**Kick-off: compact depalletizer cell for small wineries**

We install and service bottling lines and build our own equipment. Our smaller customers still unload empty glass by hand. They need a compact automatic depalletizer cell: fenced, taking bottles off a standing pallet, with a conveyor and a combined rinsing, filling and corking machine. We will build 12 a year.

**Must fit**
- Pallet 1,200 × 1,000 mm, 144 mm high, brought in by hand truck.
- Six layers of bottles, 82 mm diameter, 310 mm high, 29 mm neck, up to 0.9 kg empty. They stand in staggered rows of 14 and 13 at 83 mm, with rows 75 mm apart and loose 3 mm dividers between layers.
- Corks 24 × 44 mm.
- 400 V three-phase, 2.7 kW in all; air at 6 bar.

**Targets**
- 3,000 bottles an hour, with one operator attending the whole line.
- Rated payload 15 kg per pick.
- Floor space 6.2 × 3.0 m with doors shut; ceiling 3.1 m.
- At most 1,900 kg without bottles, the payload of our trailer.
- Corked bottles leave 800 to 1,050 mm above the floor, for hand packing.
- Cellar floors are hosed and wine gets everywhere. Electrical enclosures to IP54.
- Loss of power or air must drop neither the load nor a bottle, even if one brake has failed.
- Guarding distances to ISO 13857. The fence must hold a person who falls against it: 500 N at 1.4 m.

**Money and shop**
Build cost should stay under €90,000. We are a sheet-metal and machining shop. Dedicated tooling for the whole cell may cost €12,000 at most, and two fitters assemble each one.

**Design reasoning**

## What the stack and the rate ask for

On an 8 mm floor plate the top necks stand at 8 + 144 + 6 × 310 + 5 × 3 = 2,027 mm and the lowest at 462 mm. At 3,000 an hour the line takes a bottle every 1.2 s, so a row of 13 lasts 15.6 s. A row of 14 weighs at most 14 × 0.9 = 12.6 kg, inside the 15 kg rating.

## Row by row, under a 3.1 m ceiling

A whole layer is 176 bottles, or 158 kg, ten times the payload. I pick single rows.

A bridge with a vertical ram needs about 1.9 m of stroke. With the ram up, it would stand more than 4 m high. Instead, two columns stand beside the pallet, 1,520 mm apart, and a pair of horizontal arms climbs them. The head runs along the arms to a conveyor behind the pallet. The arms rise to 2,500 mm so that a row from the front can pass over the rest of its layer: with the arms at 2,440 mm the bottles' bases are at 2,046 mm, 19 mm clear.

A powered pallet infeed would add at least one pallet depth: 2.64 + 1.0 = 3.64 m, over the 3.0 m allowed. The truck sets the pallet against two stops and a side guide, and the operator takes off the dividers. Both choices also save cost.

## Two sides that must move as one

The lift stroke is 2,040 mm at 500 mm/s. A 32 × 32 mm ball screw would turn at 940 rpm, yet over 2.3 m whirling limits it to about 15.1 × 10⁷ × 27 / 2,300² = 770 rpm. Toothed belts have no such limit. A second 750 W lift motor would break the 2.7 kW budget, and two half-size ones would need two drives and a control that keeps them in step. So one motor drives the left belt and a cross shaft drives the right. The arms stay level without electronics. The traverse repeats the layout at about half size.

- **Lift.** Arms, head and row are about 74 kg (estimate): 74 × (9.81 + 1) = 800 N, or about 860 N with friction. The 2.4 N m servo through 20:1 gives 2.4 × 20 × 0.94 / 0.0334 = 1,350 N.
- **Traverse.** Head and row, about 27 kg, need 27 × 1.5 = 40 N plus friction. The motor gives 1.27 × 5 × 0.95 / 0.0158 = 380 N.
- **Guides.** Half the weight of head and row, 132 N, hangs up to 0.77 m behind each lift rail. Blocks 150 mm apart see 132 × 0.77 / 0.15 = 680 N, and twice that in an emergency stop; a size 20 block is rated at more than 10 kN.
- **Columns.** The 100 × 100 × 5 mm tube leans 88,000 × 2,500² / (2 × 193,000 × 2.87 × 10⁶) = 0.5 mm under half of head and row, when these are over the conveyor.
- **Arm joint.** Two 10 mm pins, 66 mm apart, take 132 × 883 / 66 = 1.8 kN each at rest, and 3.6 kN when the lift stops in an emergency.

The motor's brake holds 3.2 × 20 / 0.0334 = 1,900 N. A second brake on the left idler holds 80 / 0.0334 = 2,400 N past motor and gearbox. The load is 730 N, so either is enough.

## Fourteen necks, or thirteen half a pitch over

Individual grippers would have to shift half a pitch on every second row. Two 1,200 mm air bladders in an inverted channel take either pattern. Open, they leave 10 mm on each side of a neck. At 1 bar each neck gets about 30 N from each side; with friction of 0.6 that holds 36 N against 9 N of weight. A bistable valve and a check valve keep the air in.

## One gear train for rinsing, filling and corking

Continuous motion would need a feed screw and a corking head that travels with the bottle. I step the machine one pocket at a time instead: 0.55 s moving, 0.65 s resting. Bottles queue into the pockets and a fixed, bought head corks them at rest. The head's 3 kg bell would sink into the bottles' way by its weight, so a spring holds it up between strokes.

Nine wheels on module 5 gears share one 750 W gearmotor. Pitch circles are 240 mm for the stars, 360 mm for rinser and corker, and 480 mm for the 16-valve filler. A step takes about 65 N m (estimate), and a clutch slips at 200 N m.

The slat chain runs at 56 × 7.5 × 38.1 / 60 = 267 mm/s and clears a 1.16 m row in 4.4 s if the lane ahead is free. Its top is at 932 mm, which sets the height of the whole line.

## Keeping the deck light

The spindles hang in an 8 mm deck over five 60 × 80 × 3 mm bearers. A plain plate as stiff as those bearers would be 26 mm thick. It would add 0.018 × 2.75 × 7,900 = 390 kg, save 30 kg of bearers, and break the trailer limit.

## Tube, plate and four dies

At 12 cells a year, moulds and castings cannot pay. Frames are sawn tube, welded. Plates and panels are laser-cut and folded, housings are milled, shafts turned, and star plates cut from HDPE sheet. This asks for flat blanks, plain bends and holes that a tap or a driver can reach.

The main dedicated tools are four aluminium extrusion dies, for the belt units' profiles and carriages; the cork hopper's cone also needs a simple spinning former. Each profile's section holds the rail seat, belt return and switch grooves, which would otherwise be milled over up to 2.4 m.

Frames, plates and tanks of the portal, the conveyor and the bottling machine are 304 stainless. The fence is powder-coated S235 and the cabinet painted DC01, which is cheaper but rusts where it is scratched. Rails, pulley shafts and some gears are plain steel too. In a hosed cellar this stays open: would the buyer pay for stainless?

Bought parts include motors, gearboxes, rails, belts, bearings, bladders, rinser grippers, filling valves, bottle lifts, corking head, cork sorter and control gear.

## Getting power and air to a moving head

The lift motor's cable rises inside the left column. Hoses, sensor leads and the traverse motor's cable go through a chain behind that column. Hoses and head sensor leads continue through a second chain on the left arm. The arm passes only 3 mm from the bracket that takes this chain to the head, so no line runs in that gap.

## Fence

Posts are 40 × 40 × 3 mm tube. A fall gives 500 × 1,400 / 5,100 = 137 MPa at the foot, against 235. Two M10 anchors take 500 × 1,400 / (2 × 69) = 5 kN each.

The arms and their drive come within 102 mm of the front. Over a 2 m fence up to 600 mm would be asked, so the fence is 2.5 m high, which asks for 100 mm. Mesh with 40 mm openings would ask for 200 mm; this one has 10 mm slots, which ask for 80 mm. Clear sheet, 4 mm thick, would serve too, but 18 m² of it weigh 18 × 4.8 = 86 kg, against 47 kg of mesh.

Slots of 46 mm between the gates and 22 mm beside the rear post would let a hand in. A flat bar on the left gate, which opens first, leaves 6 mm, and the plate under the switch box ends 4 mm from the post.

Lugs on the hinges stop the gates at 100°. Without them a gate would swing on to about 168°, until its mesh screws hit those of the post.

## Building and servicing with two fitters

Base and columns are welded first. Each belt unit is finished on the bench; the two lift units then stand on ledges while they are bolted on. Arms, head and chains follow, then cabinet, monoblock frame, conveyor, turrets and fence.

Chosen spacers set each belt's preload. Stars come off their clamp hubs, and the idler has 20 mm of take-up. The cabinet opens toward the gates, so the pallet must be out first.

## Check against the brief

The model does not yet have the changes called for below: it still has the toothed brake, the smaller lift carriages and profiles, the shorter conveyor, the closer front fence and the 5 mm lower mesh, and it lacks the guards above the switch box, the machine's infeed end and the strip beside it, the strips at the fence's foot, the clear cover and the outfeed tunnel.

- **3,000 bottles an hour:** met by the portal while it runs, not yet shown for the filler and the corking head. With the travel height lowered as the stack shrinks, the slowest row, top front, takes 2 × (1.16 + 1.97 + 2.73) + 0.8 = 12.5 s of 15.6 s. The average over a pallet, with five dividers lifted off by the one operator, is to be tested. So is the gravity filling time; if it is too long, the filler needs more valves. The corking head's order must still name 50 corks a minute, each within the 0.65 s rest. Pallet changes will pull the average under 3,000, as a 1.2 s step leaves nothing to catch up with: would the buyer accept 3,000 as the running rate?
- **Payload 15 kg; pallet, bottle and cork sizes:** met. With 15 kg the lift needs about 890 N of its 1,350 N. The columns leave 1,420 mm for the pallet, the star pockets 84 mm for a bottle and the sorter's flutes 28 mm for a cork.
- **Space:** met, 5.51 × 2.64 m of 6.2 × 3.0 m (5.86 m long with the outfeed tunnel), and 2.80 m high, of 3.1 m, at the lift chain's bow with the arms up.
- **Mass:** to be weighed. The estimate is 1,710 kg, and the guards and brakes still to be added come out of the 190 kg left, a tenth of the limit.
- **Outfeed height:** met, 932 mm, within 800 to 1,050 mm.
- **Supply:** to be tested, as there is no margin; the cycle's highest input, with losses, has to be worked out first. The motors' shaft ratings total 2,520 W, and controls bring it to 2.7 kW before losses. They do not all reach full load at once: the lift uses 860 × 0.5 = 430 W of its 750 W. The bladders' air is regulated down from 6 bar; the bottle lifts need 2.2 bar, and have a regulator of their own in the bottling machine's deck.
- **IP54 and hosing:** gasketed cover and sealed glands; to be tested. The orders for operator panel and switch box must still name IP54.
- **Loss of power or air, one brake failed:** met for a standing load, missed in motion: if the motor's brake has failed, only the toothed brake is left, and that is made to close at rest. A torn belt or a slipped cross-shaft coupling is not covered; one arm would then hang on the head. Spring-closed rail brakes on both lift carriages, each able to stop the load in motion, must replace the toothed one; once closed, they also hold an arm whose belt has torn. Such brakes are longer than the 72 mm between a carriage's ball blocks, so the lift's carriages and profiles must grow to take them. Still to be tested are a power failure in motion, when the new brakes must stop the lift and the unbraked head coasts, and how long the bladders keep their pressure.
- **Fence strength:** met by calculation for the posts, not yet shown for the anchors: a type must be chosen that holds 5 kN each, 58 mm apart, in the cellar's concrete. To be tested at the gates and the widest mesh. If the drop bolt takes the whole push at the right gate's free edge, a 12 mm one bends with 500 × 166 / 170 = 490 MPa, too much for plain steel. It is 20 mm thick: 500 × 166 / 785 = 106 MPa.
- **ISO 13857:** missed. Through the mesh the distances hold as drawn, and over the fence itself once its mesh, which ends at 2,495 mm, is raised to the full 2,500 mm: the arms' drive stays 102 mm from the front mesh, the traverse motor 170 mm from the left mesh and the head 180 mm from the rear mesh, where at most 100 mm is asked. No fence is set up to the 2 mm left at the front, so that side must move out; 360 mm of depth are free. But the arms can be reached over the switch box, the machine's 1.94 m infeed end and the equally high strip that joins it to the fence's right side, where up to 800 mm is asked, and so can the filler's tank, which turns 150 mm inside the rear edge of the bottling machine's open top. Through the 132 mm wide bottle port at the outfeed a hand can reach the last star wheel. Fence and gates end 120 mm above the floor, which asks for 850 mm, but at the lowest layer the arms' drive comes within 400 mm of that gap. Guards that carry the fence's 2.5 m on above the switch box, the infeed end and the strip beside it, and a clear cover over machine and tank, open only for the cork hopper, must go on before use; how they are held, and come off for service, has to be worked out. So must an outfeed tunnel at most 120 mm wide, with its mouth 850 mm from the star wheel; the bottles now turn off after 500 mm, so the conveyor must grow by 350 mm, and the guide rods' brackets, which stand where the tunnel's walls must run, need other places. Strips along the foot of fence and gates, notched for the cables, must leave at most 20 mm above the floor, which asks for 120 mm.
- **Cost and tooling:** not costed; parts, hours, dies and former must be priced before release. Hand-removed dividers, no pallet infeed, stock tube and plate, bought process units and few dedicated tools serve them.
- **Two fitters:** bench-built units and ledges serve this; to be tested on the first cell.

design.py (build123d, millimetres) builds the pieces and their assembly, and ends with product, the parts list, where each made piece names the folder of its shop programs. Its other words: bodies: what moves as one, the first standing still; joins: how the copies of a body hold; joints: a tree, each at 0 in the pose drawn; after: joints that move first; holds_by: the pair that keeps a setting, or hand, or load; couples: gears, screws, belts and cables; followers: pushed along until they touch; cables: drawn only; order: each copy with the way it comes from, and how far; show: about six seconds of the product at work; stands: false if it is held, hung or bolted down; mounted: what a wall, door or bench holds; prop: only held or worked on; pushed: stays until it is moved on; carries: the load of its use; yearly: how many are made in a year; spec: the ratings, loads, sizes and flows of such a product; drives: what moves each axis; tools: tool points with their payload. Part 1 of 8:

FILE: design.py
"""Compact automatic depalletizer cell: a two-column portal that lifts bottles off a pallet row by row
its fence, the slat conveyor, and the rinsing, filling and corking monoblock that it feeds.

X runs along the conveyor, Y from the doors to the rear, Z up; the origin is on the floor between the columns."""
import math
from collections import namedtuple
from functools import cache
from types import SimpleNamespace

from build123d import *


# ---------------------------------------------------------------- Sizes
PITCH = {3: 0.5, 4: 0.7, 5: 0.8, 6: 1.0, 8: 1.25, 10: 1.5, 12: 1.75, 16: 2.0}  # ISO metric coarse threads
CLEAR = {3: 3.4, 4: 4.5, 5: 5.5, 6: 6.6, 8: 9, 10: 11, 12: 13.5, 16: 17.5}  # clearance holes
CAP_HEAD = {3: 5.5, 4: 7, 5: 8.5, 6: 10, 8: 13, 10: 16}  # ISO 4762
COUNTERBORE = {3: 6, 4: 7.5, 5: 9, 6: 11, 8: 14}
BUTTON_HEAD = {4: (7.6, 2.2), 5: (9.5, 2.75), 6: (10.5, 3.3), 8: (14, 4.4)}  # ISO 7380
SUNK_HEAD = 2.24  # ISO 10642, times the thread
LEAD_IN, STANDOFF_HOLE, RIVET_NUT = 0.5, 7.1, (9, 6, 13)  # M6 rivet nut: hole, plain length, length
PX, NX, PY, NY, PZ, NZ = (1, 0, 0), (-1, 0, 0), (0, 1, 0), (0, -1, 0), (0, 0, 1), (0, 0, -1)
SIDES = (-1, 1)

# Base and portal: stainless tube on a floor plate
BASE_X, BASE_Y, BASE_T = 1710, (-530, 430), 8
TONGUE_X, TONGUE_Y = 900, 530  # carries the pallet stops
STOP_SIZE, STOP_WALL, STOP_LENGTH, STOP_X = 50, 5, 150, 350
PALLET_GUIDE, PALLET_GUIDE_YS, PALLET_FLARE = (8, 40), (-400, -160, 400), 90  # thickness and height; on the left
COLUMN, COLUMN_WALL, COLUMN_R, COLUMN_X, COLUMN_TOP, PLUG_T = 100, 5, 8, 760, 2732, 4
FOOT_LENGTH, FOOT_TOP = 612, BASE_T + COLUMN
BEAM_W, BEAM_H, BEAM_WALL, BEAM_Z = 80, 40, 3, 2680
BEAM_PLATE_H, BEAM_PLATE_T, BEAM_BOLTS = 100, 8, (60, 60)
BEAM_LENGTH = 2 * COLUMN_X - COLUMN - 2 * BEAM_PLATE_T
CABLE_HOLE = 24  # for the grommets of cables that run inside the tubes
COLUMN_INLET_Z, MOTOR_OUTLET_Z = 200, 2560

# Belt units. Their own axes: x across, y from the back toward the carriage, z along, the drive at the far end.
LIFT = SimpleNamespace(
    name="Lift", width=80, height=85, length=2384, axis=47,  # the pulleys' axis, from the back
    channel=57, floor=30, hollow=(45, 9.5, 17), port=(16, 25), port_m=6, port_screw=25, grooves=((22, 12), (45, 4), (68, 4)), groove_w=8,
    rail=(20, 17.5), rail_pitch=60, rail_m=5, rail_seat=9, block=(44, 30, 77.5), block_holes=(32, 36), block_m=5, block_seat=10, block_pitch=150,  # size 20 ball rail
    carriage=230, top=100, neck=55, tunnel=(45, 77, 84), pad=(66, (-90, -30, 30, 90)), pad_m=6,
    teeth=42, tooth_pitch=5, pulley_d=65.6, belt=(40, 1.6),  # AT5
    clamp=30, clamp_seat=94, clamp_m=4, clamp_holes=47, toothed_t=6, tension_m=6, tension_y=90, spacer=4, magnet_y=68,
    housing=(52, 102), bore=78, window=(45, 28.5, 37.5, 36), window_r=4.2, seat=9,
    cover_t=14, cover_m=5, cover_holes=(83, 88), cover_eye=30, spigot=2,
    bearing=(20, 27, 42, 12), journal=24, key=(8, 7, 32, 4), stub=34,  # 6004; DIN 6885 key
    buffer=(50, 22, 45), buffer_y=61, buffer_m=6, buffer_stud=9, free=8, limit=6,  # a pair of buffers takes 23 J in 13 of the 15 that they may give
    neck_d=(66, 46), neck_length=88, neck_pcd=56, neck_m=5, neck_window=(30, 16),
    flange=(90, 12), pilot=60, gear_pcd=78, gear_m=6, gear_shaft=20, gear_ring=41, gear_body=(80, 101), adapter=(90, 27), ratio=20,
    motor=(80, 14, 121, 23), motor_pilot=70, motor_pcd=90, motor_m=6, motor_shaft=19, plug_at=70,
    coupling=(42, 65), cross_coupling=(50, 62), cross_d=40, cross_wall=2)
ARM = SimpleNamespace(
    name="Arm", width=46, height=46, length=1373, axis=26,  # 38 of the length is run-out that the axis needs
    channel=34, floor=21, hollow=(19, 6, 12), port=(8.5, 17), port_m=4, port_screw=12, grooves=((17, 2), (34, 2)), groove_w=4,
    rail=(15, 10), rail_pitch=40, rail_m=3, rail_seat=5.5, block=(32, 16, 42), block_holes=(25, 20), block_m=3, block_seat=16.5, block_pitch=48,  # size 15 miniature ball rail
    carriage=78, top=58, neck=32, tunnel=(19, 40, 44), pad=(37, (-24, 24)), pad_m=4,
    teeth=33, tooth_pitch=3, pulley_d=31.1, belt=(16, 1.2),  # AT3
    clamp=18, clamp_seat=52, clamp_m=3, clamp_holes=24, toothed_t=4, tension_m=3, tension_y=48, spacer=2, magnet_y=41.5,
    housing=(28, 54), bore=38, window=(22, 13.5, 19, 21), window_r=2.6, seat=4,
    cover_t=9, cover_m=3, cover_holes=(44, 45), cover_eye=16, spigot=2,
    bearing=(10, 13.8, 22, 6), journal=12, key=(4, 4, 14, 2.5), stub=22,  # 6900; DIN 6885 key
    buffer=(32, 10, 20), buffer_y=48.5, buffer_m=3, buffer_stud=5, free=10, limit=8,  # a pair of buffers takes 9 J in 9
    neck_d=(40, 26), neck_length=68, neck_pcd=33, neck_m=3, neck_window=(20, 10),
    flange=(72, 10), pilot=40, gear_pcd=62, gear_m=5, gear_shaft=12, gear_ring=34, gear_body=(60, 51), adapter=(62, 22), ratio=5,
    motor=(60, 12, 110, 11), motor_pilot=50, motor_pcd=70, motor_m=4, motor_shaft=14, plug_at=90,
    coupling=(25, 34), cross_coupling=(32, 44), cross_d=16, cross_wall=2)
# free: from the end of the range to the buffer; limit: to the middle of the limit switch
NECK_PILOT, MAGNET, BEARING_FLOAT, DRIVER_HOLE = 2, (6, 3), 0.15, 5
HOLDING_BRAKE, LEDGE = (90, 60), (50, 12, 10)
SLEEVE = (12, 2.5, COLUMN - COLUMN_WALL + 1)  # diameter, wall, length
LIFT_Z = 250  # the lower end of the lift profiles
SLOT_X, SLOT_BOLTS, SLOT_PITCH, SLOT_LIP = 31, 8, 300, 2.5  # T-slots for M6 nuts in the lift profile's back
ARM_X, ARM_Y, ARM_Z = 673, 518, 2500  # the arms' middle, rear end and underside
ARM_TUBE, ARM_WALL, ARM_R, ARM_PLUG_T = 50, 5, 5, 3
ARM_BOLT_X, ARM_BOLTS, ARM_BOLT_PITCH = 13, 8, 170  # from below, beside the rail
ARM_INLET_Y, ARM_OUTLET_Y = 270, -790
BRACKET_T, BRACKET_BEND, BRACKET_TIP = 10, 10, -260
TONGUE_PIN, TONGUE_PIN_YS, TONGUE_SCREWS = 10, (-182, -248), ((-200, -230), 28)
LIFT_STROKE, TRAVERSE_STROKE, GRIP_STROKE, PAST_LINE = 2040, 1195, 15, 5  # the head may be taught to PAST_LINE behind the conveyor's centre

# Head
LINE_Y = 668  # the conveyor's centre line
HEAD_W, HEAD_H, HEAD_T, HEAD_PLATE_T = 80, 52, 3, 12
HEAD_LENGTH = 2 * ARM_X + ARM_TUBE
HEAD_TOP = ARM_Z - ARM.top - HEAD_PLATE_T
HEAD_BOLTS = (26, 36)
BLADDER_LENGTH, BLADDER_H, BLADDER_Y, BLADDER_FRONT, STRIP_FRONT, STRIP_H = 1200, 49, 27, -2, -8, 11
BLADDER_BACK = HEAD_W / 2 - HEAD_T - BLADDER_Y
TEE_PITCH, TEES, TEE_X, FRONT_FEED_X, RELIEF_X = 250, 5, 30, -365, -305
SENSOR_D, SENSOR_M, SENSOR_Y, SENSOR_LENGTH = 18, 8, 600, 72
SENSOR_LEAD_Z = HEAD_TOP - 10  # the leads leave under the head plates, which run close beneath the arms

# Cable chains: width, height, outer radius of the bow, wall
LIFT_CHAIN, LIFT_BOW, LIFT_CHAIN_ENDS = (60, 42, 77, 6), (135, 2726), (560, 2640)
ARM_CHAIN, ARM_BOW_Y, ARM_CHAIN_ENDS = (38, 22, 40, 4), -40, (100, 606)
CHAIN_LUG, CHAIN_BOLTS, ARM_CHAIN_BOLTS, CARRIER_T, CARRIER_Y = 40, 36, 24, 4, 140
UPRIGHT_T, UPRIGHT_X, UPRIGHT_Y = 3, -645, (596, 640, 672, 700)
UPRIGHT_WINDOW, UPRIGHT_WINDOW_AT = (26, 35), (649, 112)
LEAD_DROP_X, HOSE_DROP_X, FRONT_HOSE_Y = -595, -580, 656  # cable and hoses cross above the arm, behind the upright, and come down inboard of it

# Fence
POST, POST_WALL, POST_R, POST_H, POST_PLUG_T = 40, 3, 4, 2500, 3
POST_FOOT, POST_FOOT_T = 80, 8
FENCE_X, FENCE_W, DOOR_POSTS = 20, 2344, 1536
FENCE_FRONT, FENCE_SIDE_END, FENCE_REAR, REAR_POSTS = -1000, 360, 870, (0, 808)
DOOR_W, DOOR_GAP, FENCE_BOTTOM = 716, 46, 120
MESH_PITCH, MESH_SLOT, WIRE, MESH_EDGE, CLIP_T, CLIP_GROOVE = 40, 10, 2, 5, 2, 2.6  # slots of 10 ask for 80 to the arms
MESH_SCREW_ZS, LOCK_GAP = (278, 678, 1078, 1478, 1878, 2278), 6  # the mesh hangs on its screws
FITTING_ZS, MAIN_SWITCH_ZS, STATION_ZS, ANCHOR_PITCH = (1130, 1210), (780, 860), (1330, 1370), 58
STATION_CASE, STATION_Y, OUTFEED_STATION = (80, 50), -110, (3890, 886)  # the stop buttons
BOLT_D, BOLT_OUT, BOLT_LIFT, KEEPER, BOLT_GUIDE_ZS, BOLT_GUIDE = 20, 23, 40, (86, 10), (200, 960), (50, 36)  # the drop bolt
FENCE_HINGE, FENCE_HINGE_ZS, GATE_OPEN = (7, 80, 20), (450, 1670), 100  # radius, height, leaf; the angle at which the hinges stop a gate
GATE_LOOP_Z = 35  # the bottom of the loop in the guard lock's lead
CLOSING_T, CLOSING_LAP, CLOSING_TURN, CLOSING_GAP = 3, 25, 45, 4  # the strip from the right side's last post to the monoblock
GATE_STRIP = (40, 4)  # the bar in the slot between the gates

# The load: six layers of bottles on a 1200 x 1000 pallet
PALLET, PALLET_H = (1200, 1000), 144
BOTTLE_D, BOTTLE_H, NECK_D, BOTTLE_PITCH, ROW_PITCH = 82, 310, 29, 83, 75
BOTTLES, ROWS, LAYERS, DIVIDER_T = 14, 13, 6, 3

# Slat conveyor, for a standard 82.5 mm chain of 38.1 mm pitch
CHAIN_W, CHAIN_T, SLAT, WHEEL_D, WHEEL_Z = 82.5, 4, 38.1, 100, 878
KNUCKLE, TRACK, SPROCKET_W = (42, 9.5), (44, 11), 20  # ISO 4348: width and depth of the hinges under the slats, and of the slot that guides them
SPROCKET_SLATS, BARREL_D = 7.5, 12.6  # slats a turn, and the hinge barrels that the teeth drive
SEAT_PLAY, TOOTH_FLANK, TIP_RELIEF = 0.5, 20, 0.8  # a seat's diameter over the barrel's, the flanks' angle, and the tips under the pitch circle
SPROCKET_PD = SLAT / math.sin(math.pi / SPROCKET_SLATS)  # the circle of the hinge pins
IDLER_X, SPROCKET_X = -590, 4185
LINE_TOP = WHEEL_Z + WHEEL_D / 2 + CHAIN_T
SIDE_T, SIDE_GAP, SIDE_Z, SIDE_JOINTS = 5, 94, (818, 929), (-645, 1795, 3795, 4258)
TIE, TIES, TIE_PITCH, TIE_SHIFT, BED_TIES, BED_TIE_PITCH = (40, 6), 10, 466, 110, 6, 445
BED_T, BED_ENDS, BED_GAP, BED_SCREWS, TAKE_UP = 20, (-535, 4125), 10, 28, 20
SHOE_BEVEL, SHOE_SINK, GUARD_TIE_XS, BELLY_X = (12, 3), 1, (3830, 4236), 3660
SPLICE, SPLICE_HOLES, GUARD_X, GUARD_TOP, GUARD_T = (56, 90, 3), (30, 46), 4165, 936, 2
SPARE_HOLES = ((3726, 895), (3726, 920), (3879, 888), (4026, 920), (4135, 920))
ROD_D, ROD_Y, ROD_ZS, INFEED_RODS, STAR_RODS = 12, 49, (975, 1040), (-600, 1420), (3385, 3655)  # the star rods lead out of the monoblock
FUNNEL, ROD_POINT = 7, 3  # the upper infeed rods stand further out and catch a row that is 9 aside; the outfeed rods are pointed
OUTFEED_ROD_X, OUTFEED_CORNER_X, ROD_TURN, ROD_BEND, OUTFEED_RUNS = 3795, 4005, 45, 30, (217, 237)  # the slanted runs, front and rear
BRACKET_XS, STAR_BRACKET_X, OUTFEED_BRACKET_XS, GUIDE_BOLT_ZS = (-400, 300, 927, 1250), 3590, (3940, 3995), (866, 896)
LANE_SENSOR_X, QUEUE_SENSOR_X = -630, 1190
CONVEYOR_SHAFT, WORM_OFFSET, WORM_Y, GEAR_BOLTS, FLANGE_BEARING_PITCH = 20, 40, 72, ((-88, 62), 80), 71

# The blue cabinet, which is also the conveyor's stand
CABINET_W, CABINET_Y, CABINET_T, CABINET_SKIRT = 1300, (590, 746), 2, 915
WINDOW, WINDOW_X, WINDOW_Z, COVER_LAP, GASKET, STANDOFF = (900, 660), -140, 420, 32, (10, 4.5), 5  # the opening behind the pallet
MOUNT, MOUNT_T, MOUNT_GAP, MOUNT_Z, MOUNT_BOLTS, COVER_HANDLES = (880, 600), 4, 12, 425, (840, 570), 640
GLAND_Y, BACK_GLAND_Z, AIR_UNIT_Z = 690, 70, 520
PHOTOCELL_X, PHOTOCELL_Z = -580, 30  # it sees the pallet only if that stands within 20 of its guide
SIDE_GLANDS = {  # thread, and place: z in the left wall, x in the back
    "door lock": (12, 60), "head sensors": (12, 105), "traverse motor": (20, 150), "lift motor": (20, 195), "upper switch": (12, 240), "lower switch": (12, 280), "valve": (12, 360),
    "holding brake": (12, 320), "gate station": (12, 25), "lane sensor": (12, 700)}
BACK_GLANDS = {"mains": (20, -160), "panel": (20, -104), "conveyor motor": (20, 120), "monoblock feed": (20, 170), "monoblock signals": (12, 215), "monoblock stops": (12, 255)}
DEVICES = {  # width, height, depth, x, z
    "Lift drive": (150, 190, 60, -490, 590), "Traverse drive": (150, 190, 50, -330, 590), "Inverter": (72, 150, 125, -205, 590), "Brake resistor": (60, 190, 30, -120, 590),
    "Controller": (190, 100, 75, 45, 590), "Safety relay": (45, 100, 115, 180, 590), "Power supply": (50, 125, 120, 250, 590),
    "Terminal strip": (310, 60, 50, -410, 260), "Line contactor": (90, 80, 90, -190, 260), "Contactor": (90, 80, 90, -70, 260), "Breaker": (160, 85, 70, 90, 260), "Line filter": (55, 200, 85, 240, 280)}

# Monoblock: frame and doors
MONO_X, MONO_Y, MONO_Z, MONO_MIDDLE = (1066, 3656), (436, 1537), (90, 1936), 2308
MONO_POST, MONO_WALL, MONO_R = 100, 3, 4
SILL, DECK_RAIL_H, DECK_Z, DECK_T = 60, 80, 790, 8
TOP_RAIL_H, TOP_FLANGE, TOP_T, TOP_SLOT, TOP_SLOT_END = 130, 25, 3, (276, 50), 112
GUSSET, LAMP_HOLES = (390, 270), ((28, 28), (72, 28), (28, 72))
PANEL_T, PANEL_FOLD, PANEL_GAP, LOCK_Z = 1.5, 20, 3, 648
HOOK_T, HOOK_NOSE, HOOK_PITCH, HOOK_HOLE, HOOK_Y, PANEL_TILT = 6, 8, 800, 12, 18, 3
PANE_T, PANE_GAP, PANE_Z = 8, 2, (792, 1803)
END_PANE_INSET, END_PANE_Z, PANE_TAB, PANE_TAB_ZS = 20, (800, 1770), (30, 44, 8), (967, 1358)
BOTTLE_PORT, CABLE_NOTCH = (132, 1252), (82, 850)  # in the clear end panes
DECK_RIM, DECK_RIM_INSETS, END_RIM_Y, POST_HOLE_ZS = (4, 30), (64, 80), 780, (660, 725)
DOOR_HINGE, DOOR_HINGE_PITCH = (11, 110, 20), 684  # radius, height, leaf
HANDLE_D, HANDLE_PITCH, HANDLE_OUT, HANDLE_EDGE = 22, 950, 50, 51
GUARD_SWITCH, GUARD_MAGNET = 130, (28, 2, 29)  # the actuator's width, foot and reach
FOOT_D, FOOT_INSETS = 110, (150, 110)
FOOT_PAD, FOOT_PAD_SHIFT = (260, 140, 10), 20  # under a post and the sills beside it
SWITCH_BOX, SWITCH_BOX_BOLTS = ((830, 1066), (820, 1510), (710, 1939)), (900, 1350)
BOX_DOOR_Y = (920, 1490)  # behind the fence
DECK_BEARER_XS, GAP_PLATE_Y, GAP_PLATE_T = (1780, 2210, 2860, 3195, 3485), 880, 4

# Monoblock: turrets and stars
MODULE, GEAR_T, GEAR_Z, BACKLASH, TEETH_A_POCKET = 5, 25, 660, 0.4, 6
STAR_TEETH, TURRET_TEETH, FILLER_TEETH = 48, 72, 96  # rinser and corker are of one size
RINSER, FILLER, CORKER, RINSER_EXIT, FILLER_ENTRY = (1670, 990), (2665, 1100), (3305, 1075), -25, 205
SPINDLE, SPINDLE_LEAD, BUSH_D, UNIT_PCD, UNIT_BODY, UNIT_SLEEVE, HUB_FLANGE, HUB_PIN, HUB_PCD = 40, 1, 65, 106, 80, (-100, 38), (110, 5), 10, 90  # the spindles are bright bar, h9
STAR_ZS, STAR_T, STAR_GAP, STAR_RIM = (939, 1083), 20, 2, 2  # two plates hold a bottle, under and over its centre of gravity; longer teeth would clip it as it leaves
TABLE_X, TABLE_YS, TABLE_STEPS, TABLE_T = (1300, 3560), (721, 915, 1010, 1295), (1750, 1885), 6
TABLE_POSTS, TABLE_POST_D = ((1330, 860), (1705, 790), (1920, 1150), (2300, 1250), (2500, 760), (3040, 1250), (3050, 760), (3400, 1250)), 30
GUIDE_W, GUIDE_T, GUIDE_POST_H, GUIDE_SPACER = 36, 20, 51, (6.4, 16, 20)
GUIDES = {  # the wheel that a pair of them lies round, the angles of their ends, and those of their posts
    "Infeed guide": ("infeed star", (-95, 36), (-10, 12)), "Rinser guide": ("rinser star", (161, 398), (195, 345)), "Link guide": ("link star", (-14, 218), (40, 150)),
    "Main guide": ("main star", (166, 379), (240, 300)), "Transfer guide": ("transfer star", (173, 365), (240, 300)),
    "Corker guide": ("corker", (-67, 185), (-20, 50, 130)), "Outfeed guide": ("outfeed star", (113, 262), (158, 190))}
RINSER_Z, RINSER_DISC, RINSER_PCD, HOSE_PCD, GRIPPER_FOOT, DISC_T = 1330, 220, 190, 140, (-32, -22), 10  # RINSER_Z: the grippers' pivots
FORK, FORK_TINE, CAM_IN_FORK = (21, 29, 54), (8, 28), (40, 3.7)  # from the pivot: the bridge's faces and the tines' tips; their diameter and pitch; the cam's rod
CAM_TILTS, CAM_STEP, CAM_ENDS = (0, 27, 60, 93, 124, 154, 180), 10, (190, 30)  # a gripper's tilt at each step round the rinser from either end
GRIPPER_TILTS = (0, 21.9, 126.4, 179.6, 177.2, 89.4, 0, 0, 0, 0, 0, 0)  # where the forks rest on the cam between two steps
CAM_PLATE, CAM_PLATE_ENDS, CAM_POSTS, CAM_POST_D = (226.2, 275, 6), (195, 384), ((350, 196), (254, 278), (250, 20)), 20
DISTRIBUTORS, DECK_GLAND_R, DRIP_PAN, DRIP_PAN_AT, DRAIN = {"rinser": 180, "filler": 90}, 145, (530, 325, 65), (1620, 1240), (24, 100)  # the pan is a GN 1/1
AIR_REGULATOR, AIR_REGULATOR_AT = (40, 62, 28, 40), (FILLER[0], 1386)  # width, depth under the deck, knob and its height; it sits on the bottle lifts' hose
LIFT_DISC_Z, BOTTLE_LIFT, BOTTLE_LIFT_D, BOTTLE_LIFT_LUG, FILLER_TUBE, VALVE_TIP, FILL_LEVEL = 900, 75, 40, 35, (50, 25), 190, 60  # the wine stands 60 under the brim
UNION_Z, UNION_LUG, UNION_STAY = 570, 65, (40, 6)
TANK_D, TANK_T, TANK_Z, TANK_FLOOR_D, RIM, RIM_T = 540, 3, (1450, 1940), 570, (400, 570), 6
LID_D, LID_T, LID_PCD, LID_EYE, LID_VENT, GLASS_Z, GLASS_TURN, GLASS_HOLE = 470, 8, 436, 130, (36, 165, 108), 1812, -100, 70
HOPPER_D, HOPPER_Z, HOPPER_T, CORK_NECK_D, CORK_FLANGE, CORK_RING = 460, (1960, 2148), 2, 254, (300, 1765), 270
CONE_ANGLE, CONE_BEND, CONE_EYE = 35, 6, 230
CORK_LENGTH, CORK_WAY, CORK_FLUTES, CORKS_WAITING = 44, 28, 20, 3  # for standard 24 x 44 wine corks, which stand on end from the sorter to the head
FEED_PIPE, FEED_PIPE_GAP, CORK_TUBE_DRAIN = (34, 30), 0.5, 20  # the diameter and bore of the head's cork pipe
CORK_TUBE_D, CORK_TUBE_R, CORKER_PLATE_Z, CORKER_PLATE_T, CORKER_COLUMN_Y, CORKER_FOOT = 60, 157, 1723, 12, 320, (170, 112)
CONE_PLUG, DRUM_PCD = (50, 160, -55), 284  # the plug's hole, radius and angle
SORTER, SORTER_PCD, CORK_STROKE, CORKER_GUSSET, CORKER_OUTLET_Z = (100, 226), 130, 26, (135, 180), 1450
MAIN_DRIVE_H, MAIN_BOLTS, DRIVE_PLATE, DRIVE_PLATE_T, MAIN_PIN, MAIN_PIN_Z = 190, 190, 280, 10, 12, 375


# ---------------------------------------------------------------- Features
Bore = namedtuple("Bore", "at along d depth tap blind head sink", defaults=(False, False, None, None))
STANDING = (Align.CENTER, Align.CENTER, Align.MIN)


def drilled(d, points, along, depth):
    return [Bore(p, along, d, depth) for p in points]


def cleared(m, points, along, depth, head=0, sunk=False):
    """Clearance holes for screws; head: the depth of a counterbore."""
    return [Bore(p, along, CLEAR[m], depth, head=(COUNTERBORE[m], head) if head else None, sink=round(SUNK_HEAD * m + 0.1, 1) if sunk else None) for p in points]


def for_rivet_nuts(points, along, wall):
    return drilled(RIVET_NUT[0], points, along, wall)


def tapped(m, points, along, depth, blind=False):
    return [Bore(p, along, m, depth, True, blind) for p in points]


def facing(at, way):
    """The place at a point whose Z points the given way."""
    return Location(Plane(origin=at, z_dir=way))


def cut_holes(holes):
    """Cuts the holes into the part that is being built. Under a blind thread the tap drill goes three pitches on."""
    kinds = {}
    for h in holes:
        kinds.setdefault(h[2:], []).append(facing(h.at, h.along))
    for (d, depth, tap, blind, head, sink), places in kinds.items():
        with Locations(*places):
            Cylinder(d / 2, depth, align=STANDING, mode=Mode.SUBTRACT)
            if tap and blind:
                Cylinder(round(d - PITCH[d], 1) / 2, depth + 3 * PITCH[d], align=STANDING, mode=Mode.SUBTRACT)
            if head:
                Cylinder(head[0] / 2, head[1], align=STANDING, mode=Mode.SUBTRACT)
            if sink:
                Cone(sink / 2, d / 2, (sink - d) / 2, align=STANDING, mode=Mode.SUBTRACT)


def block(x, y, z, mode=Mode.ADD):
    """A box between pairs of coordinates."""
    with Locations((sum(x) / 2, sum(y) / 2, sum(z) / 2)):
        Box(abs(x[1] - x[0]), abs(y[1] - y[0]), abs(z[1] - z[0]), mode=mode)


def boss(d, length, at=(0, 0, 0), way=PZ, mode=Mode.ADD):
    """A cylinder that stands on a point."""
    with Locations(facing(at, way)):
        Cylinder(d / 2, length, align=STANDING, mode=mode)


def lead_in(d, at, way):
    """Chamfers the mouth of a bore."""
    with Locations(facing(at, way)):
        Cone(d / 2 + LEAD_IN, d / 2, LEAD_IN, align=STANDING, mode=Mode.SUBTRACT)


def span(width, middle=0):
    return middle - width / 2, middle + width / 2


def grid(xs, ys, z=0):
    return [(x, y, z) for x in xs for y in ys]


def spaced(count, pitch, middle=0):
    return [middle + (k - (count - 1) / 2) * pitch for k in range(count)]


def polar(r, angle, centre=(0, 0)):
    return centre[0] + r * math.cos(math.radians(angle)), centre[1] + r * math.sin(math.radians(angle))


def circle_of(count, d, z=0, start=0):
    return [(*polar(d / 2, start + k * 360 / count), z) for k in range(count)]


def corner_arc(before, here, behind, radius):
    """Start, middle and end of the arc that rounds a corner."""
    a, b = (before - here).normalized(), (behind - here).normalized()
    half = math.radians(a.get_angle(b)) / 2
    return [here + a * (radius / math.tan(half)), here + (a + b).normalized() * (radius / math.sin(half) - radius), here + b * (radius / math.tan(half))]


def outline(corners):
    """A sketch from corners (x, y) or (x, y, radius)."""
    points = [Vector(*c[:2]) for c in corners]
    stops = [corner_arc(points[k - 1], points[k], points[(k + 1) % len(points)], c[2]) if len(c) > 2 and c[2] else [points[k]] for k, c in enumerate(corners)]
    edges = [Edge.make_three_point_arc(*s) for s in stops if len(s) == 3]
    edges += [Edge.make_line(s[-1], t[0]) for s, t in zip(stops, stops[1:] + stops[:1]) if (s[-1] - t[0]).length > 1e-6]
    face = Face(Wire(edges))
    return Sketch() + (face if face.normal_at().Z > 0 else -face)


def rounded(x, y, radius=0):
    return outline([(x[0], y[0], radius), (x[1], y[0], radius), (x[1], y[1], radius), (x[0], y[1], radius)])


def mirrored(half):
    """The corners of a symmetric outline from those of its +x half."""
    return [*half, *[(-c[0], *c[1:]) for c in reversed(half)]]


def folded(path, t, radius):
    """The section of a folded sheet: one face follows the path, and the metal lies to its left."""
    points = [Vector(*p) for p in path]
    ways = [(b - a).normalized() for a, b in zip(points, points[1:])]
    lefts = [Vector(-w.Y, w.X) for w in ways]
    near, far = [path[0]], [tuple(points[0] + lefts[0] * t)[:2]]
    for k in range(1, len(path) - 1):
        turns_left = ways[k - 1].cross(ways[k]).Z > 0
        across = points[k] + (lefts[k - 1] + lefts[k]) * (t / (1 + lefts[k - 1].dot(lefts[k])))
        near.append((*path[k], radius + t * turns_left))
        far.append((across.X, across.Y, radius + t * (not turns_left)))
    return outline([*near, path[-1], tuple(points[-1] + lefts[-1] * t)[:2], *reversed(far)])


def prism(sketch, axis, limits, mode=Mode.ADD):
    """Extrudes a sketch between two coordinates. Its own axes are (y, z) along X, (x, z) along Y, and (x, y) along Z."""
    plane, way = {"X": (Plane.YZ, PX), "Y": (Plane.XZ, PY), "Z": (Plane.XY, PZ)}[axis]
    extrude(Pos(Vector(way) * min(limits)) * (plane * sketch), amount=abs(limits[1] - limits[0]), dir=way, mode=mode)


def turned(profile, mode=Mode.ADD):
    """Revolves corners (radius, z) about Z."""
    revolve(Plane.XZ * outline(profile), Axis.Z, mode=mode)


def tube_section(w, h, wall, radius):
    with BuildSketch() as section:
        RectangleRounded(w, h, radius)
        RectangleRounded(w - 2 * wall, h - 2 * wall, radius - wall, mode=Mode.SUBTRACT) if radius > wall else Rectangle(w - 2 * wall, h - 2 * wall, mode=Mode.SUBTRACT)
    return section.sketch


def hexagon(across):
    return outline([polar(across / math.sqrt(3), 60 * k) for k in range(6)])


def thread(d, start, end, male=False, pitch=None):
    return {"male": male, "d": d, "pitch": pitch or PITCH[d], "from": list(start), "to": list(end)}


def threads(holes):
    """The tapped holes of a bought unit."""
    return [thread(h.d, h.at, Vector(h.at) + Vector(h.along) * h.depth) for h in holes if h.tap]


# ---------------------------------------------------------------- Pieces
# Standard parts

@cache
def make_cap_screw(m, length):
    """ISO 4762."""
    with BuildPart() as screw:
        turned([(0, -length), (0.38 * m, -length), (m / 2, 0.12 * m - length), (m / 2, 0), (CAP_HEAD[m] / 2, 0), (CAP_HEAD[m] / 2, 0.9 * m), (0.45 * CAP_HEAD[m], m), (0, m)])
        prism(hexagon(0.8 * m), "Z", (0.45 * m, m), Mode.SUBTRACT)
    return screw.part


@cache
def make_button_screw(m, length):
    """ISO 7380."""
    d, high = BUTTON_HEAD[m]
    with BuildPart() as screw:
        turned([(0, -length), (0.38 * m, -length), (m / 2, 0.12 * m - length), (m / 2, 0), (d / 2, 0), (d / 2, 0.15 * high), (0.42 * d, 0.5 * high), (0.24 * d, high), (0, high)])
        prism(hexagon(0.6 * m), "Z", (0.4 * high, high), Mode.SUBTRACT)
    return screw.part


@cache
def make_sunk_screw(m, length):
    """ISO 10642."""
    with BuildPart() as screw:
        turned([(0, -length), (0.4 * m, -length), (m / 2, 0.1 * m - length), (m / 2, (1 - SUNK_HEAD) * m / 2), (SUNK_HEAD * m / 2, 0), (0, 0)])
        prism(hexagon(0.6 * m), "Z", (-0.44 * m, 0), Mode.SUBTRACT)
    return screw.part


@cache
def make_ring(bore, outside, width):
    """A ring of a ball bearing, or a plain bush."""
    with BuildPart() as ring:
        turned([(bore / 2, 0), (outside / 2, 0), (outside / 2, width), (bore / 2, width)])
    return ring.part


@cache
def make_tube_plug(size, wall, radius, cap):
    """A ribbed polyethylene plug for square tube."""
    inside = size - 2 * wall
    with BuildPart() as plug:
        prism(rounded(span(size), span(size), radius), "Z", (0, cap))
        prism(tube_section(inside, inside, 2, 6), "Z", (-12, 0))
    return plug.part


@cache
def make_rivet_nut():
    """M6, with a flush head on z = 0."""
    d, plain, length = RIVET_NUT
    with BuildPart() as nut:
        turned([(3, -length), (d / 2, -length), (d / 2, 0), (3.3, 0), (3.3, -plain), (3, -plain)])
    return nut.part


@cache
def make_nut(m, across, high, collar=0):
    """ISO 4032, or with a collar for its nylon ring ISO 7040."""
    with BuildPart() as nut:
        prism(hexagon(across), "Z", (0, high))
        boss(0.9 * across, high + collar)
        boss(m, high + collar, mode=Mode.SUBTRACT)
    return nut.part


@cache
def make_gland(d, bore, wall):
    """A cable gland with its lock nut, through a wall that lies under z = 0."""
    with BuildPart() as gland:
        boss(d, wall + 6, way=NZ)
        prism(hexagon(1.2 * d), "Z", (0, 4))
        turned([(0, 4), (0.6 * d, 4), (0.6 * d, 1.2 * d, 0.25 * d), (0, 1.2 * d)])
        boss(bore, 3 * d, (0, 0, -d), mode=Mode.SUBTRACT)
    return gland.part


@cache
def make_earth_studs(count):
    """M6 studs on a weld-on foot, each with a lock washer and a nut for one ring terminal"""
    with BuildPart() as studs:
        prism(rounded(span(22 * count - 4), span(18), 3), "Z", (0, 3))
        for x in spaced(count, 22):
            boss(6, 16, (x, 0, 0))
            prism(Pos(x, 0) * hexagon(10), "Z", (3, 11))
    return studs.part


# Base and portal

BASE_HOLES = drilled(CLEAR[12], grid(span(BASE_X - 80), (BASE_Y[0] + 50, BASE_Y[1] - 50), BASE_T), NZ, BASE_T)  # M12 floor anchors


@cache
def make_base_plate():
    with BuildPart() as plate:
        prism(outline(mirrored([(BASE_X / 2, BASE_Y[0], 5), (BASE_X / 2, BASE_Y[1], 5), (TONGUE_X / 2, BASE_Y[1], 10), (TONGUE_X / 2, TONGUE_Y, 5)])), "Z", (0, BASE_T))
        cut_holes(BASE_HOLES)
    return plate.part


@cache
def make_pallet_stop():
    with BuildPart() as stop:
        prism(outline([(0, 0), (STOP_SIZE, 0), (STOP_SIZE, STOP_WALL), (STOP_WALL, STOP_WALL), (STOP_WALL, STOP_SIZE), (0, STOP_SIZE)]), "X", span(STOP_LENGTH))
    return stop.part


@cache
def make_pallet_guide():
    """With the stops it makes the corner that the pallet is set into"""
    (thick, high), (mouth, knee, end) = PALLET_GUIDE, PALLET_GUIDE_YS
    with BuildPart() as guide:
        prism(folded([(-PALLET_FLARE, mouth), (0, knee), (0, end)], thick, 2 * thick), "Z", (0, high))
    return guide.part


@cache
def make_tube(w, h, wall, radius, length, holes=()):
    """A length of rectangular tube, standing on Z."""
    with BuildPart() as tube:
        prism(tube_section(w, h, wall, radius), "Z", (0, length))
        cut_holes(holes)
    return tube.part


def make_foot_beam():
    return make_tube(COLUMN, COLUMN, COLUMN_WALL, COLUMN_R, FOOT_LENGTH)


def make_top_beam():
    return make_tube(BEAM_H, BEAM_W, BEAM_WALL, 5, BEAM_LENGTH)


SLOT_POINTS = [(SLOT_X * SIDES[k % 2], z) for k, z in enumerate(spaced(SLOT_BOLTS, SLOT_PITCH, LIFT_Z + LIFT.length / 2 - 25))]
SLEEVE_HOLES = drilled(SLEEVE[0] + 0.5, [(x, COLUMN / 2, z - FOOT_TOP) for x, z in SLOT_POINTS], NY, COLUMN_WALL)
UNIT_BOLT_HOLES = cleared(6, [(x, -COLUMN / 2, z - FOOT_TOP) for x, z in SLOT_POINTS], PY, COLUMN_WALL)


def make_column_sleeve():
    """It passes the column's rear wall and bears on the front one, so that its bolt clamps solid metal"""
    return make_ring(SLEEVE[0] - 2 * SLEEVE[1], SLEEVE[0], SLEEVE[2])


def beam_nut_holes(side):
    return for_rivet_nuts([(-side * COLUMN / 2, y, z - FOOT_TOP) for y in span(BEAM_BOLTS[0]) for z in span(BEAM_BOLTS[1], BEAM_Z)], (side, 0, 0), COLUMN_WALL)


def column_holes(side):
    half = COLUMN / 2
    holes = SLEEVE_HOLES + UNIT_BOLT_HOLES + beam_nut_holes(side)
    if side < 0:
        holes += tapped(5, [(x, half, LIFT_CHAIN_ENDS[0] - CHAIN_LUG / 2 - FOOT_TOP) for x in span(CHAIN_BOLTS)], NY, COLUMN_WALL)
        holes += drilled(CABLE_HOLE, [(0, half, COLUMN_INLET_Z - FOOT_TOP)], NY, COLUMN_WALL)
        holes += drilled(CABLE_HOLE, [(-half, 0, MOTOR_OUTLET_Z - FOOT_TOP)], PX, COLUMN_WALL)
    return tuple(holes)


def make_column(side):
    return make_tube(COLUMN, COLUMN, COLUMN_WALL, COLUMN_R, COLUMN_TOP - FOOT_TOP, column_holes(side))


BEAM_PLATE_HOLES = cleared(6, grid(span(BEAM_BOLTS[1]), span(BEAM_BOLTS[0]), BEAM_PLATE_T), NZ, BEAM_PLATE_T)


@cache
def make_beam_plate():
    with BuildPart() as plate:
        prism(rounded(span(BEAM_PLATE_H), span(COLUMN - 4), 4), "Z", (0, BEAM_PLATE_T))
        cut_holes(BEAM_PLATE_HOLES + drilled(10, [(0, 0, BEAM_PLATE_T)], NZ, BEAM_PLATE_T))  # and a vent for the welded tube
    return plate.part


# Belt units

UNITS = {"Lift": LIFT, "Arm": ARM}


def sized(make):
    """Builds a belt unit's piece once for each size."""
    once = cache(lambda name, *words: make(UNITS[name], *words))
    return lambda u, *words: once(u.name, *words)


def belt_y(u):
    """The toothed side and the back of the belt's front run."""
    return u.axis + u.pulley_d / 2, u.axis + u.pulley_d / 2 + u.belt[1]


def rail_screws(u):
    """Every second hole of the rail takes a screw."""
    return spaced(int((u.length - 30) / (2 * u.rail_pitch)) + 1, 2 * u.rail_pitch, u.length / 2)


ARM_BOLT_POINTS = [(ARM_BOLT_X * SIDES[k % 2], z) for k, z in enumerate(spaced(ARM_BOLTS, ARM_BOLT_PITCH, ARM.length / 2))]
ARM_BOLT_HOLES = cleared(4, [(x, ARM.floor, z) for x, z in ARM_BOLT_POINTS], NY, ARM.floor)


def profile_holes(u):
    holes = tapped(u.rail_m, [(0, u.floor, z) for z in rail_screws(u)], NY, u.floor - u.hollow[2])
    for z, way in ((0, PZ), (u.length, NZ)):
        holes += tapped(u.port_m, grid(span(2 * u.port[0]), [u.port[1]], z), way, u.port_screw - u.seat + 2, blind=True)
    if u is ARM:
        holes += ARM_BOLT_HOLES
    return holes


def profile_section(u):
    """Outer corners and voids of the extrusion: the rail's channel, the belt's return hollow, sensor grooves and T-slots."""
    x, inner = u.width / 2, u.channel / 2
    half, half_outline = u.groove_w / 2, []
    if u is LIFT:
        half_outline += [(SLOT_X - 3.3, 0), (SLOT_X - 3.3, SLOT_LIP), (SLOT_X - 5.5, SLOT_LIP), (SLOT_X - 5.5, 12), (SLOT_X + 5.5, 12), (SLOT_X + 5.5, SLOT_LIP), (SLOT_X + 3.3, SLOT_LIP), (SLOT_X + 3.3, 0)]
    half_outline += [(x - 1, 0), (x, 1)]
    for y, cut in u.grooves:
        half_outline += [(x, y - half), (x - cut, y - half), (x - cut, y + half), (x, y + half)]
    half_outline += [(x, u.height - 1), (x - 1, u.height), (inner, u.height), (inner, u.floor)]
    hollow = mirrored([(u.hollow[0] / 2, u.hollow[1]), (u.hollow[0] / 2, u.hollow[2])])
    return mirrored(half_outline), [hollow]


@sized
def make_profile(u):
    corners, voids = profile_section(u)
    with BuildPart() as profile:
        prism(outline(corners), "Z", (0, u.length))
        prism(outline(voids[0]), "Z", (0, u.length), Mode.SUBTRACT)
        cut_holes(profile_holes(u))
    return profile.part


def rail_holes(u):
    return cleared(u.rail_m, [(0, u.rail[1], z) for z in rail_screws(u)], NY, u.rail[1], head=u.rail[1] - u.rail_seat)


def rail_section(u, play=0):
    x, high = u.rail[0] / 2 + play, u.rail[1]
    return outline(mirrored([(x, 0), (x, 0.45 * high), (x - 1.5, 0.55 * high), (x - 1.5, 0.72 * high), (x, 0.82 * high), (x, high + play)]))


@sized
def make_rail(u):
    with BuildPart() as rail:
        prism(rail_section(u), "Z", (2, u.length - 2))
        cut_holes(rail_holes(u))
    return rail.part


def block_holes(u):
    return tapped(u.block_m, [(x, u.block[1], z) for x in span(u.block_holes[0]) for z in span(u.block_holes[1])], NY, 1.35 * u.block_m)


@sized
def make_ball_block(u):
    """The block's steel body between its two end caps with wipers."""
    w, high, length = u.block
    with BuildPart() as ball_block:
        block(span(w), (4, high), span(0.7 * length))
        block(span(w - 1), (4, high - 0.5), span(length))
        prism(rail_section(u, 0.03), "Z", span(length), Mode.SUBTRACT)
        cut_holes(block_holes(u))
    return ball_block.part


def block_places(u):
    return span(u.block_pitch)


def carriage_section(u):
    foot, under = u.floor + u.block[1], u.height + 1.5
    corners = mirrored([(u.neck / 2, foot), (u.neck / 2, under), (u.width / 2, under), (u.width / 2, u.top - 1), (u.width / 2 - 1, u.top)])
    return corners, [mirrored([(u.tunnel[0] / 2, u.tunnel[1]), (u.tunnel[0] / 2, u.tunnel[2])])]


def carriage_screw_holes(u):
    deep = u.top - u.floor - u.block[1]
    return cleared(u.block_m, [(h.at[0], u.top, h.at[2] + z) for z in block_places(u) for h in block_holes(u)], NY, deep, head=deep - u.block_seat)


def carriage_holes(u):
    holes = carriage_screw_holes(u) + tapped(u.pad_m, [(x, u.top, z) for x in span(u.pad[0]) for z in u.pad[1]], NY, u.top - u.height - 1.5)
    for end in SIDES:
        holes += tapped(u.tension_m, [(0, u.tension_y, end * u.carriage / 2)], (0, 0, -end), 2 * u.tension_m + u.spacer + 2, blind=True)
    return holes + [Bore((u.neck / 2, u.magnet_y, 0), NX, MAGNET[0] + 0.1, MAGNET[1], blind=True)]


@sized
def make_carriage(u):
    """A length of extrusion; the belt's ends lie in its tunnel."""
    corners, voids = carriage_section(u)
    with BuildPart() as carriage:
        prism(outline(corners), "Z", span(u.carriage))
        prism(outline(voids[0]), "Z", span(u.carriage), Mode.SUBTRACT)
        cut_holes(carriage_holes(u))
    return carriage.part


def clamp_holes(u):
    """Two screws pinch the belt; the third draws the clamp against its spacer and preloads the belt."""
    top = u.top - 1
    pinch = cleared(u.clamp_m, [(x, top, u.clamp / 2) for x in span(u.clamp_holes)], NY, top - belt_y(u)[1], head=top - u.clamp_seat)
    return pinch + cleared(u.tension_m, [(0, u.tension_y, u.clamp)], NZ, u.clamp, head=u.tension_m + 0.5)


@sized
def make_belt_clamp(u):
    """It continues the carriage's outline."""
    with BuildPart() as clamp:
        prism(rounded(span(u.width), (0, u.clamp), 1), "Y", (u.height + 1.5, u.top - 1))
        block(span(u.neck), (belt_y(u)[1], u.top - 1), (0, u.clamp))
        cut_holes(clamp_holes(u))
    return clamp.part

@sized
def make_belt_spacer(u):
    """Its thickness is chosen at assembly and fixes the belt's preload. On the lift it goes on round the belt and strikes the buffer"""
    low = u.buffer_y - u.buffer[1] / 2 if u is LIFT else belt_y(u)[1] + 0.5
    with BuildPart() as spacer:
        prism(rounded(span(u.neck), (low, u.top - 1), 1), "Z", (-u.spacer, 0))
        if u is LIFT:
            prism(rounded(span(u.tunnel[0]), (u.tunnel[1], belt_y(u)[1] + 1), 1), "Z", (-u.spacer, 0), Mode.SUBTRACT)
        cut_holes(cleared(u.tension_m, [(0, u.tension_y, 0)], NZ, u.spacer))
    return spacer.part


@cache
def make_magnet():
    with BuildPart() as magnet:
        boss(*MAGNET)
    return magnet.part


def toothed_holes(u):
    return tapped(u.clamp_m, [(x, belt_y(u)[0], u.clamp / 2) for x in span(u.clamp_holes)], NY, u.toothed_t)


@sized
def make_toothed_plate(u):
    top = belt_y(u)[0]
    with BuildPart() as plate:
        block(span(u.neck), (top - u.toothed_t, top), (0, u.clamp))
        for z in spaced(u.clamp // u.tooth_pitch, u.tooth_pitch, u.clamp / 2):
            block(span(u.belt[0] + 1), (top - 0.24 * u.tooth_pitch, top), span(0.55 * u.tooth_pitch, z), Mode.SUBTRACT)
        cut_holes(toothed_holes(u))
    return plate.part


def housing_screw_holes(u):
    length = u.housing[1]
    return cleared(u.port_m, grid(span(2 * u.port[0]), [u.port[1]], length), NZ, length, head=length - u.seat)


def housing_holes(u):
    w, length = u.housing
    holes = housing_screw_holes(u) + tapped(u.buffer_m, [(0, u.buffer_y, 0)], PZ, u.buffer_stud + 1, blind=True)
    for side in SIDES:
        holes += tapped(u.cover_m, [(side * w / 2, y, z) for y in span(u.cover_holes[0], u.axis) for z in span(u.cover_holes[1], length / 2)], (-side, 0, 0), 2 * u.cover_m + 2, blind=True)
    return holes


def housing_windows(u):
    """Where the belt's two runs come in."""
    return [rounded(span(u.window[0]), sorted(u.axis + side * y for y in u.window[1:3]), u.window_r) for side in SIDES]


@sized
def make_end_housing(u):
    w, length = u.housing
    with BuildPart() as housing:
        prism(rounded((0, 2 * u.axis), (0, length), 1), "X", span(w))
        boss(u.bore, w, (-w / 2, u.axis, length / 2), PX, Mode.SUBTRACT)
        for window in housing_windows(u):
            prism(window, "Z", (0, u.window[3]), Mode.SUBTRACT)
        for side in SIDES:
            lead_in(u.bore, (side * w / 2, u.axis, length / 2), (-side, 0, 0))
        cut_holes(housing_holes(u))
    return housing.part


def cover_holes(u):
    return cleared(u.cover_m, grid(span(u.cover_holes[0]), span(u.cover_holes[1]), u.cover_t), NZ, u.cover_t, head=u.cover_m + 1)


def bearing_seat(u):
    """Diameter and depth. H7, and deeper than the ring is wide: it slides in by hand, and the covers put no load on the balls."""
    return u.bearing[2] + 0.01, u.bearing[3] + BEARING_FLOAT


def neck_screw_holes(u):
    return cleared(u.neck_m, circle_of(4, u.neck_pcd, -u.spigot, 45), PZ, u.cover_t + u.spigot, head=u.neck_m + 1 + u.spigot)


@sized
def make_cover(u, drive=False):
    """Its spigot centres in the housing and holds a bearing. The drive's cover also centres and carries the coupling housing, or the holding brake."""
    (seat, wide), spigot = bearing_seat(u), u.bore / 2 - 0.03
    with BuildPart() as cover:
        prism(rounded(span(2 * u.axis), span(u.housing[1]), 1), "Z", (0, u.cover_t))
        turned([(0, 0), (0, -u.spigot), (spigot - LEAD_IN, -u.spigot), (spigot, LEAD_IN - u.spigot), (spigot, 0)])
        boss(seat, wide, (0, 0, -u.spigot), mode=Mode.SUBTRACT)
        lead_in(seat, (0, 0, -u.spigot), PZ)
        boss(u.cover_eye, u.cover_t, mode=Mode.SUBTRACT)
        if drive:
            boss(u.neck_d[0], NECK_PILOT, (0, 0, u.cover_t), NZ, Mode.SUBTRACT)
        cut_holes(cover_holes(u) + (neck_screw_holes(u) if drive else []))
    return cover.part


def pulley_length(u):
    return u.housing[0] - 2 * u.spigot


def shaft_profile(u, stubs):
    """Half the shaft, from the axis and back: a journal for the pulley, two bearing seats, and none, one or two stubs for couplings."""
    seat, shoulder, c = u.bearing[0] / 2 + 0.005, pulley_length(u) / 2, LEAD_IN
    low, high = [side * (u.width / 2 + (u.stub if stubs > k else -1)) for k, side in enumerate(SIDES)]
    journal = u.journal / 2 - 0.01
    return [(0, low), (seat - c, low), (seat, low + c), (seat, -shoulder), (journal, -shoulder), (journal, shoulder), (seat, shoulder), (seat, high - c), (seat - c, high), (0, high)]


def key_outline(u):
    return rounded(span(u.key[0]), span(u.key[2]), u.key[0] / 2)


@sized
def make_pulley_shaft(u, stubs):
    with BuildPart() as shaft:
        turned(shaft_profile(u, stubs))
        prism(key_outline(u), "Y", (u.journal / 2 - u.key[3], u.journal), Mode.SUBTRACT)
    return shaft.part


@sized
def make_key(u):
    with BuildPart() as key:
        prism(key_outline(u), "Y", (u.journal / 2 - u.key[3], u.journal / 2 - u.key[3] + u.key[1]))
    return key.part


@sized
def make_pulley(u):
    tip, step = u.pulley_d / 2, 360 / u.teeth
    root = tip - 0.24 * u.tooth_pitch
    with BuildPart() as pulley:
        prism(outline([polar(r, (k + part) * step) for k in range(u.teeth) for r, part in ((tip, -0.15), (tip, 0.15), (root, 0.28), (root, 0.72))]), "Z", span(u.belt[0] + 4))
        boss(u.bearing[1] - 0.2, pulley_length(u), (0, 0, -pulley_length(u) / 2))
        boss(u.journal, u.width, (0, 0, -u.width / 2), mode=Mode.SUBTRACT)
        block(span(u.key[0]), (0, u.journal / 2 - u.key[3] + u.key[1] + 0.2), span(u.width), Mode.SUBTRACT)
    return pulley.part


def loop(radius, ends, middle=0):
    return rounded(span(2 * radius, middle), (ends[0] - radius, ends[1] + radius), radius)


@sized
def make_belt(u):
    """The belt's back with its steel cords."""
    ends = (-u.housing[1] / 2, u.length + u.housing[1] / 2)
    with BuildPart() as belt:
        prism(loop(u.pulley_d / 2 + u.belt[1], ends, u.axis), "X", span(u.belt[0]))
        prism(loop(u.pulley_d / 2, ends, u.axis), "X", span(u.belt[0]), Mode.SUBTRACT)
    return belt.part


@sized
def make_buffer(u):
    """A polyurethane block on a steel back with a stud. The arm's meets the belt clamp, the lift's the spacer."""
    w, high, length = u.buffer
    with BuildPart() as buffer:
        prism(rounded(span(w), span(high), 2), "Z", (0, length))
        boss(u.buffer_m, u.buffer_stud, way=NZ)
    return buffer.part


@cache
def make_slot_nut():
    with BuildPart() as nut:
        block(span(10), span(20), (0, 6))
        boss(6, 6, mode=Mode.SUBTRACT)
    return nut.part


# Drives. Each piece stands on its face toward the belt unit, with Z pointing away from it.

def gear_screw_holes(u):
    return cleared(u.gear_m, circle_of(4, u.gear_pcd, u.neck_length - u.flange[1]), PZ, u.flange[1])


def neck_holes(u):
    """The arm's flange stands over its cover's screws, and lets the driver through."""
    access = drilled(DRIVER_HOLE, grid(span(u.cover_holes[1]), span(u.cover_holes[0]), u.neck_length - u.flange[1]), PZ, u.flange[1]) if u is ARM else []
    return gear_screw_holes(u) + access + tapped(u.neck_m, circle_of(4, u.neck_pcd, 0, 45), PZ, 2 * u.neck_m + 4, blind=True)


def neck_profile(u):
    outer, inner, length, c = u.neck_d[0] / 2 - 0.02, u.neck_d[1] / 2, u.neck_length, LEAD_IN
    flange, under = u.flange[0] / 2, u.neck_length - u.flange[1]
    return [(inner, 0), (outer - c, 0), (outer, c), (outer, under), (flange - c, under), (flange, under + c), (flange, length), (u.pilot / 2, length), (u.pilot / 2, length - 4), (inner, length - 4)]


def neck_window(u):
    return rounded((8, 8 + u.neck_window[0]), span(u.neck_window[1]), 3.5)


@sized
def make_coupling_housing(u):
    """The window lets a key reach the clamp screws on the pulley shaft; those on the gearbox's side are tightened before."""
    with BuildPart() as neck:
        turned(neck_profile(u))
        extrude(Plane(origin=(0, 0, 0), x_dir=PZ, z_dir=PX) * neck_window(u), amount=u.neck_d[0], mode=Mode.SUBTRACT)
        cut_holes(neck_holes(u))
    return neck.part


@cache
def make_coupling(size, first, second):
    """A coupling with clamp hubs, for two shaft diameters."""
    r, length = size[0] / 2, size[1]
    a, b = 0.42 * length, 0.58 * length
    with BuildPart() as coupling:
        turned([(first / 2, 0), (r, 0), (r, a), (r - 1, a), (r - 1, b), (r, b), (r, length), (second / 2, length), (second / 2, length / 2 + 2), (0, length / 2 + 2), (0, length / 2 - 2), (first / 2, length / 2 - 2)])
    return coupling.part


def gear_length(u):
    return u.gear_ring + u.gear_body[1] + u.adapter[1]


def gearbox_holes(u):
    return tapped(u.gear_m, circle_of(4, u.gear_pcd), PZ, 2.5 * u.gear_m) + tapped(u.motor_m, circle_of(4, u.motor_pcd, gear_length(u), 45), NZ, 2.5 * u.motor_m)


@sized
def make_gearbox(u):
    """Case of an in-line planetary gearbox: output ring, ring gear and motor adapter."""
    ring, body, end = u.flange[0] / 2, u.gear_body[0] / 2, u.gear_ring + u.gear_body[1]
    seam = u.gear_ring + 0.35 * u.gear_body[1]
    with BuildPart() as case:
        turned([(0, -3), (u.pilot / 2 - 0.02, -3), (u.pilot / 2 - 0.02, 0), (ring, 0), (ring, u.gear_ring - 2), (ring - 2, u.gear_ring), (body, u.gear_ring),
                (body, seam), (body - 1, seam + 1), (body, seam + 2), (body, end), (0, end)])
        prism(rounded(span(u.adapter[0]), span(u.adapter[0]), 6), "Z", (end, gear_length(u)))
        turned([(0, -3), (u.gear_shaft / 2 + 0.03, -3), (u.gear_shaft / 2 + 0.03, u.gear_ring), (0.75 * body, u.gear_ring), (0.75 * body, end - 10), (u.motor_shaft / 2 + 6.03, end - 10),
                (u.motor_shaft / 2 + 6.03, gear_length(u) - 4), (u.motor_pilot / 2, gear_length(u) - 4), (u.motor_pilot / 2, gear_length(u)), (0, gear_length(u))], Mode.SUBTRACT)
        cut_holes(gearbox_holes(u))
    return case.part


def carrier_end(u):
    return u.gear_ring + 0.5 * u.gear_body[1]
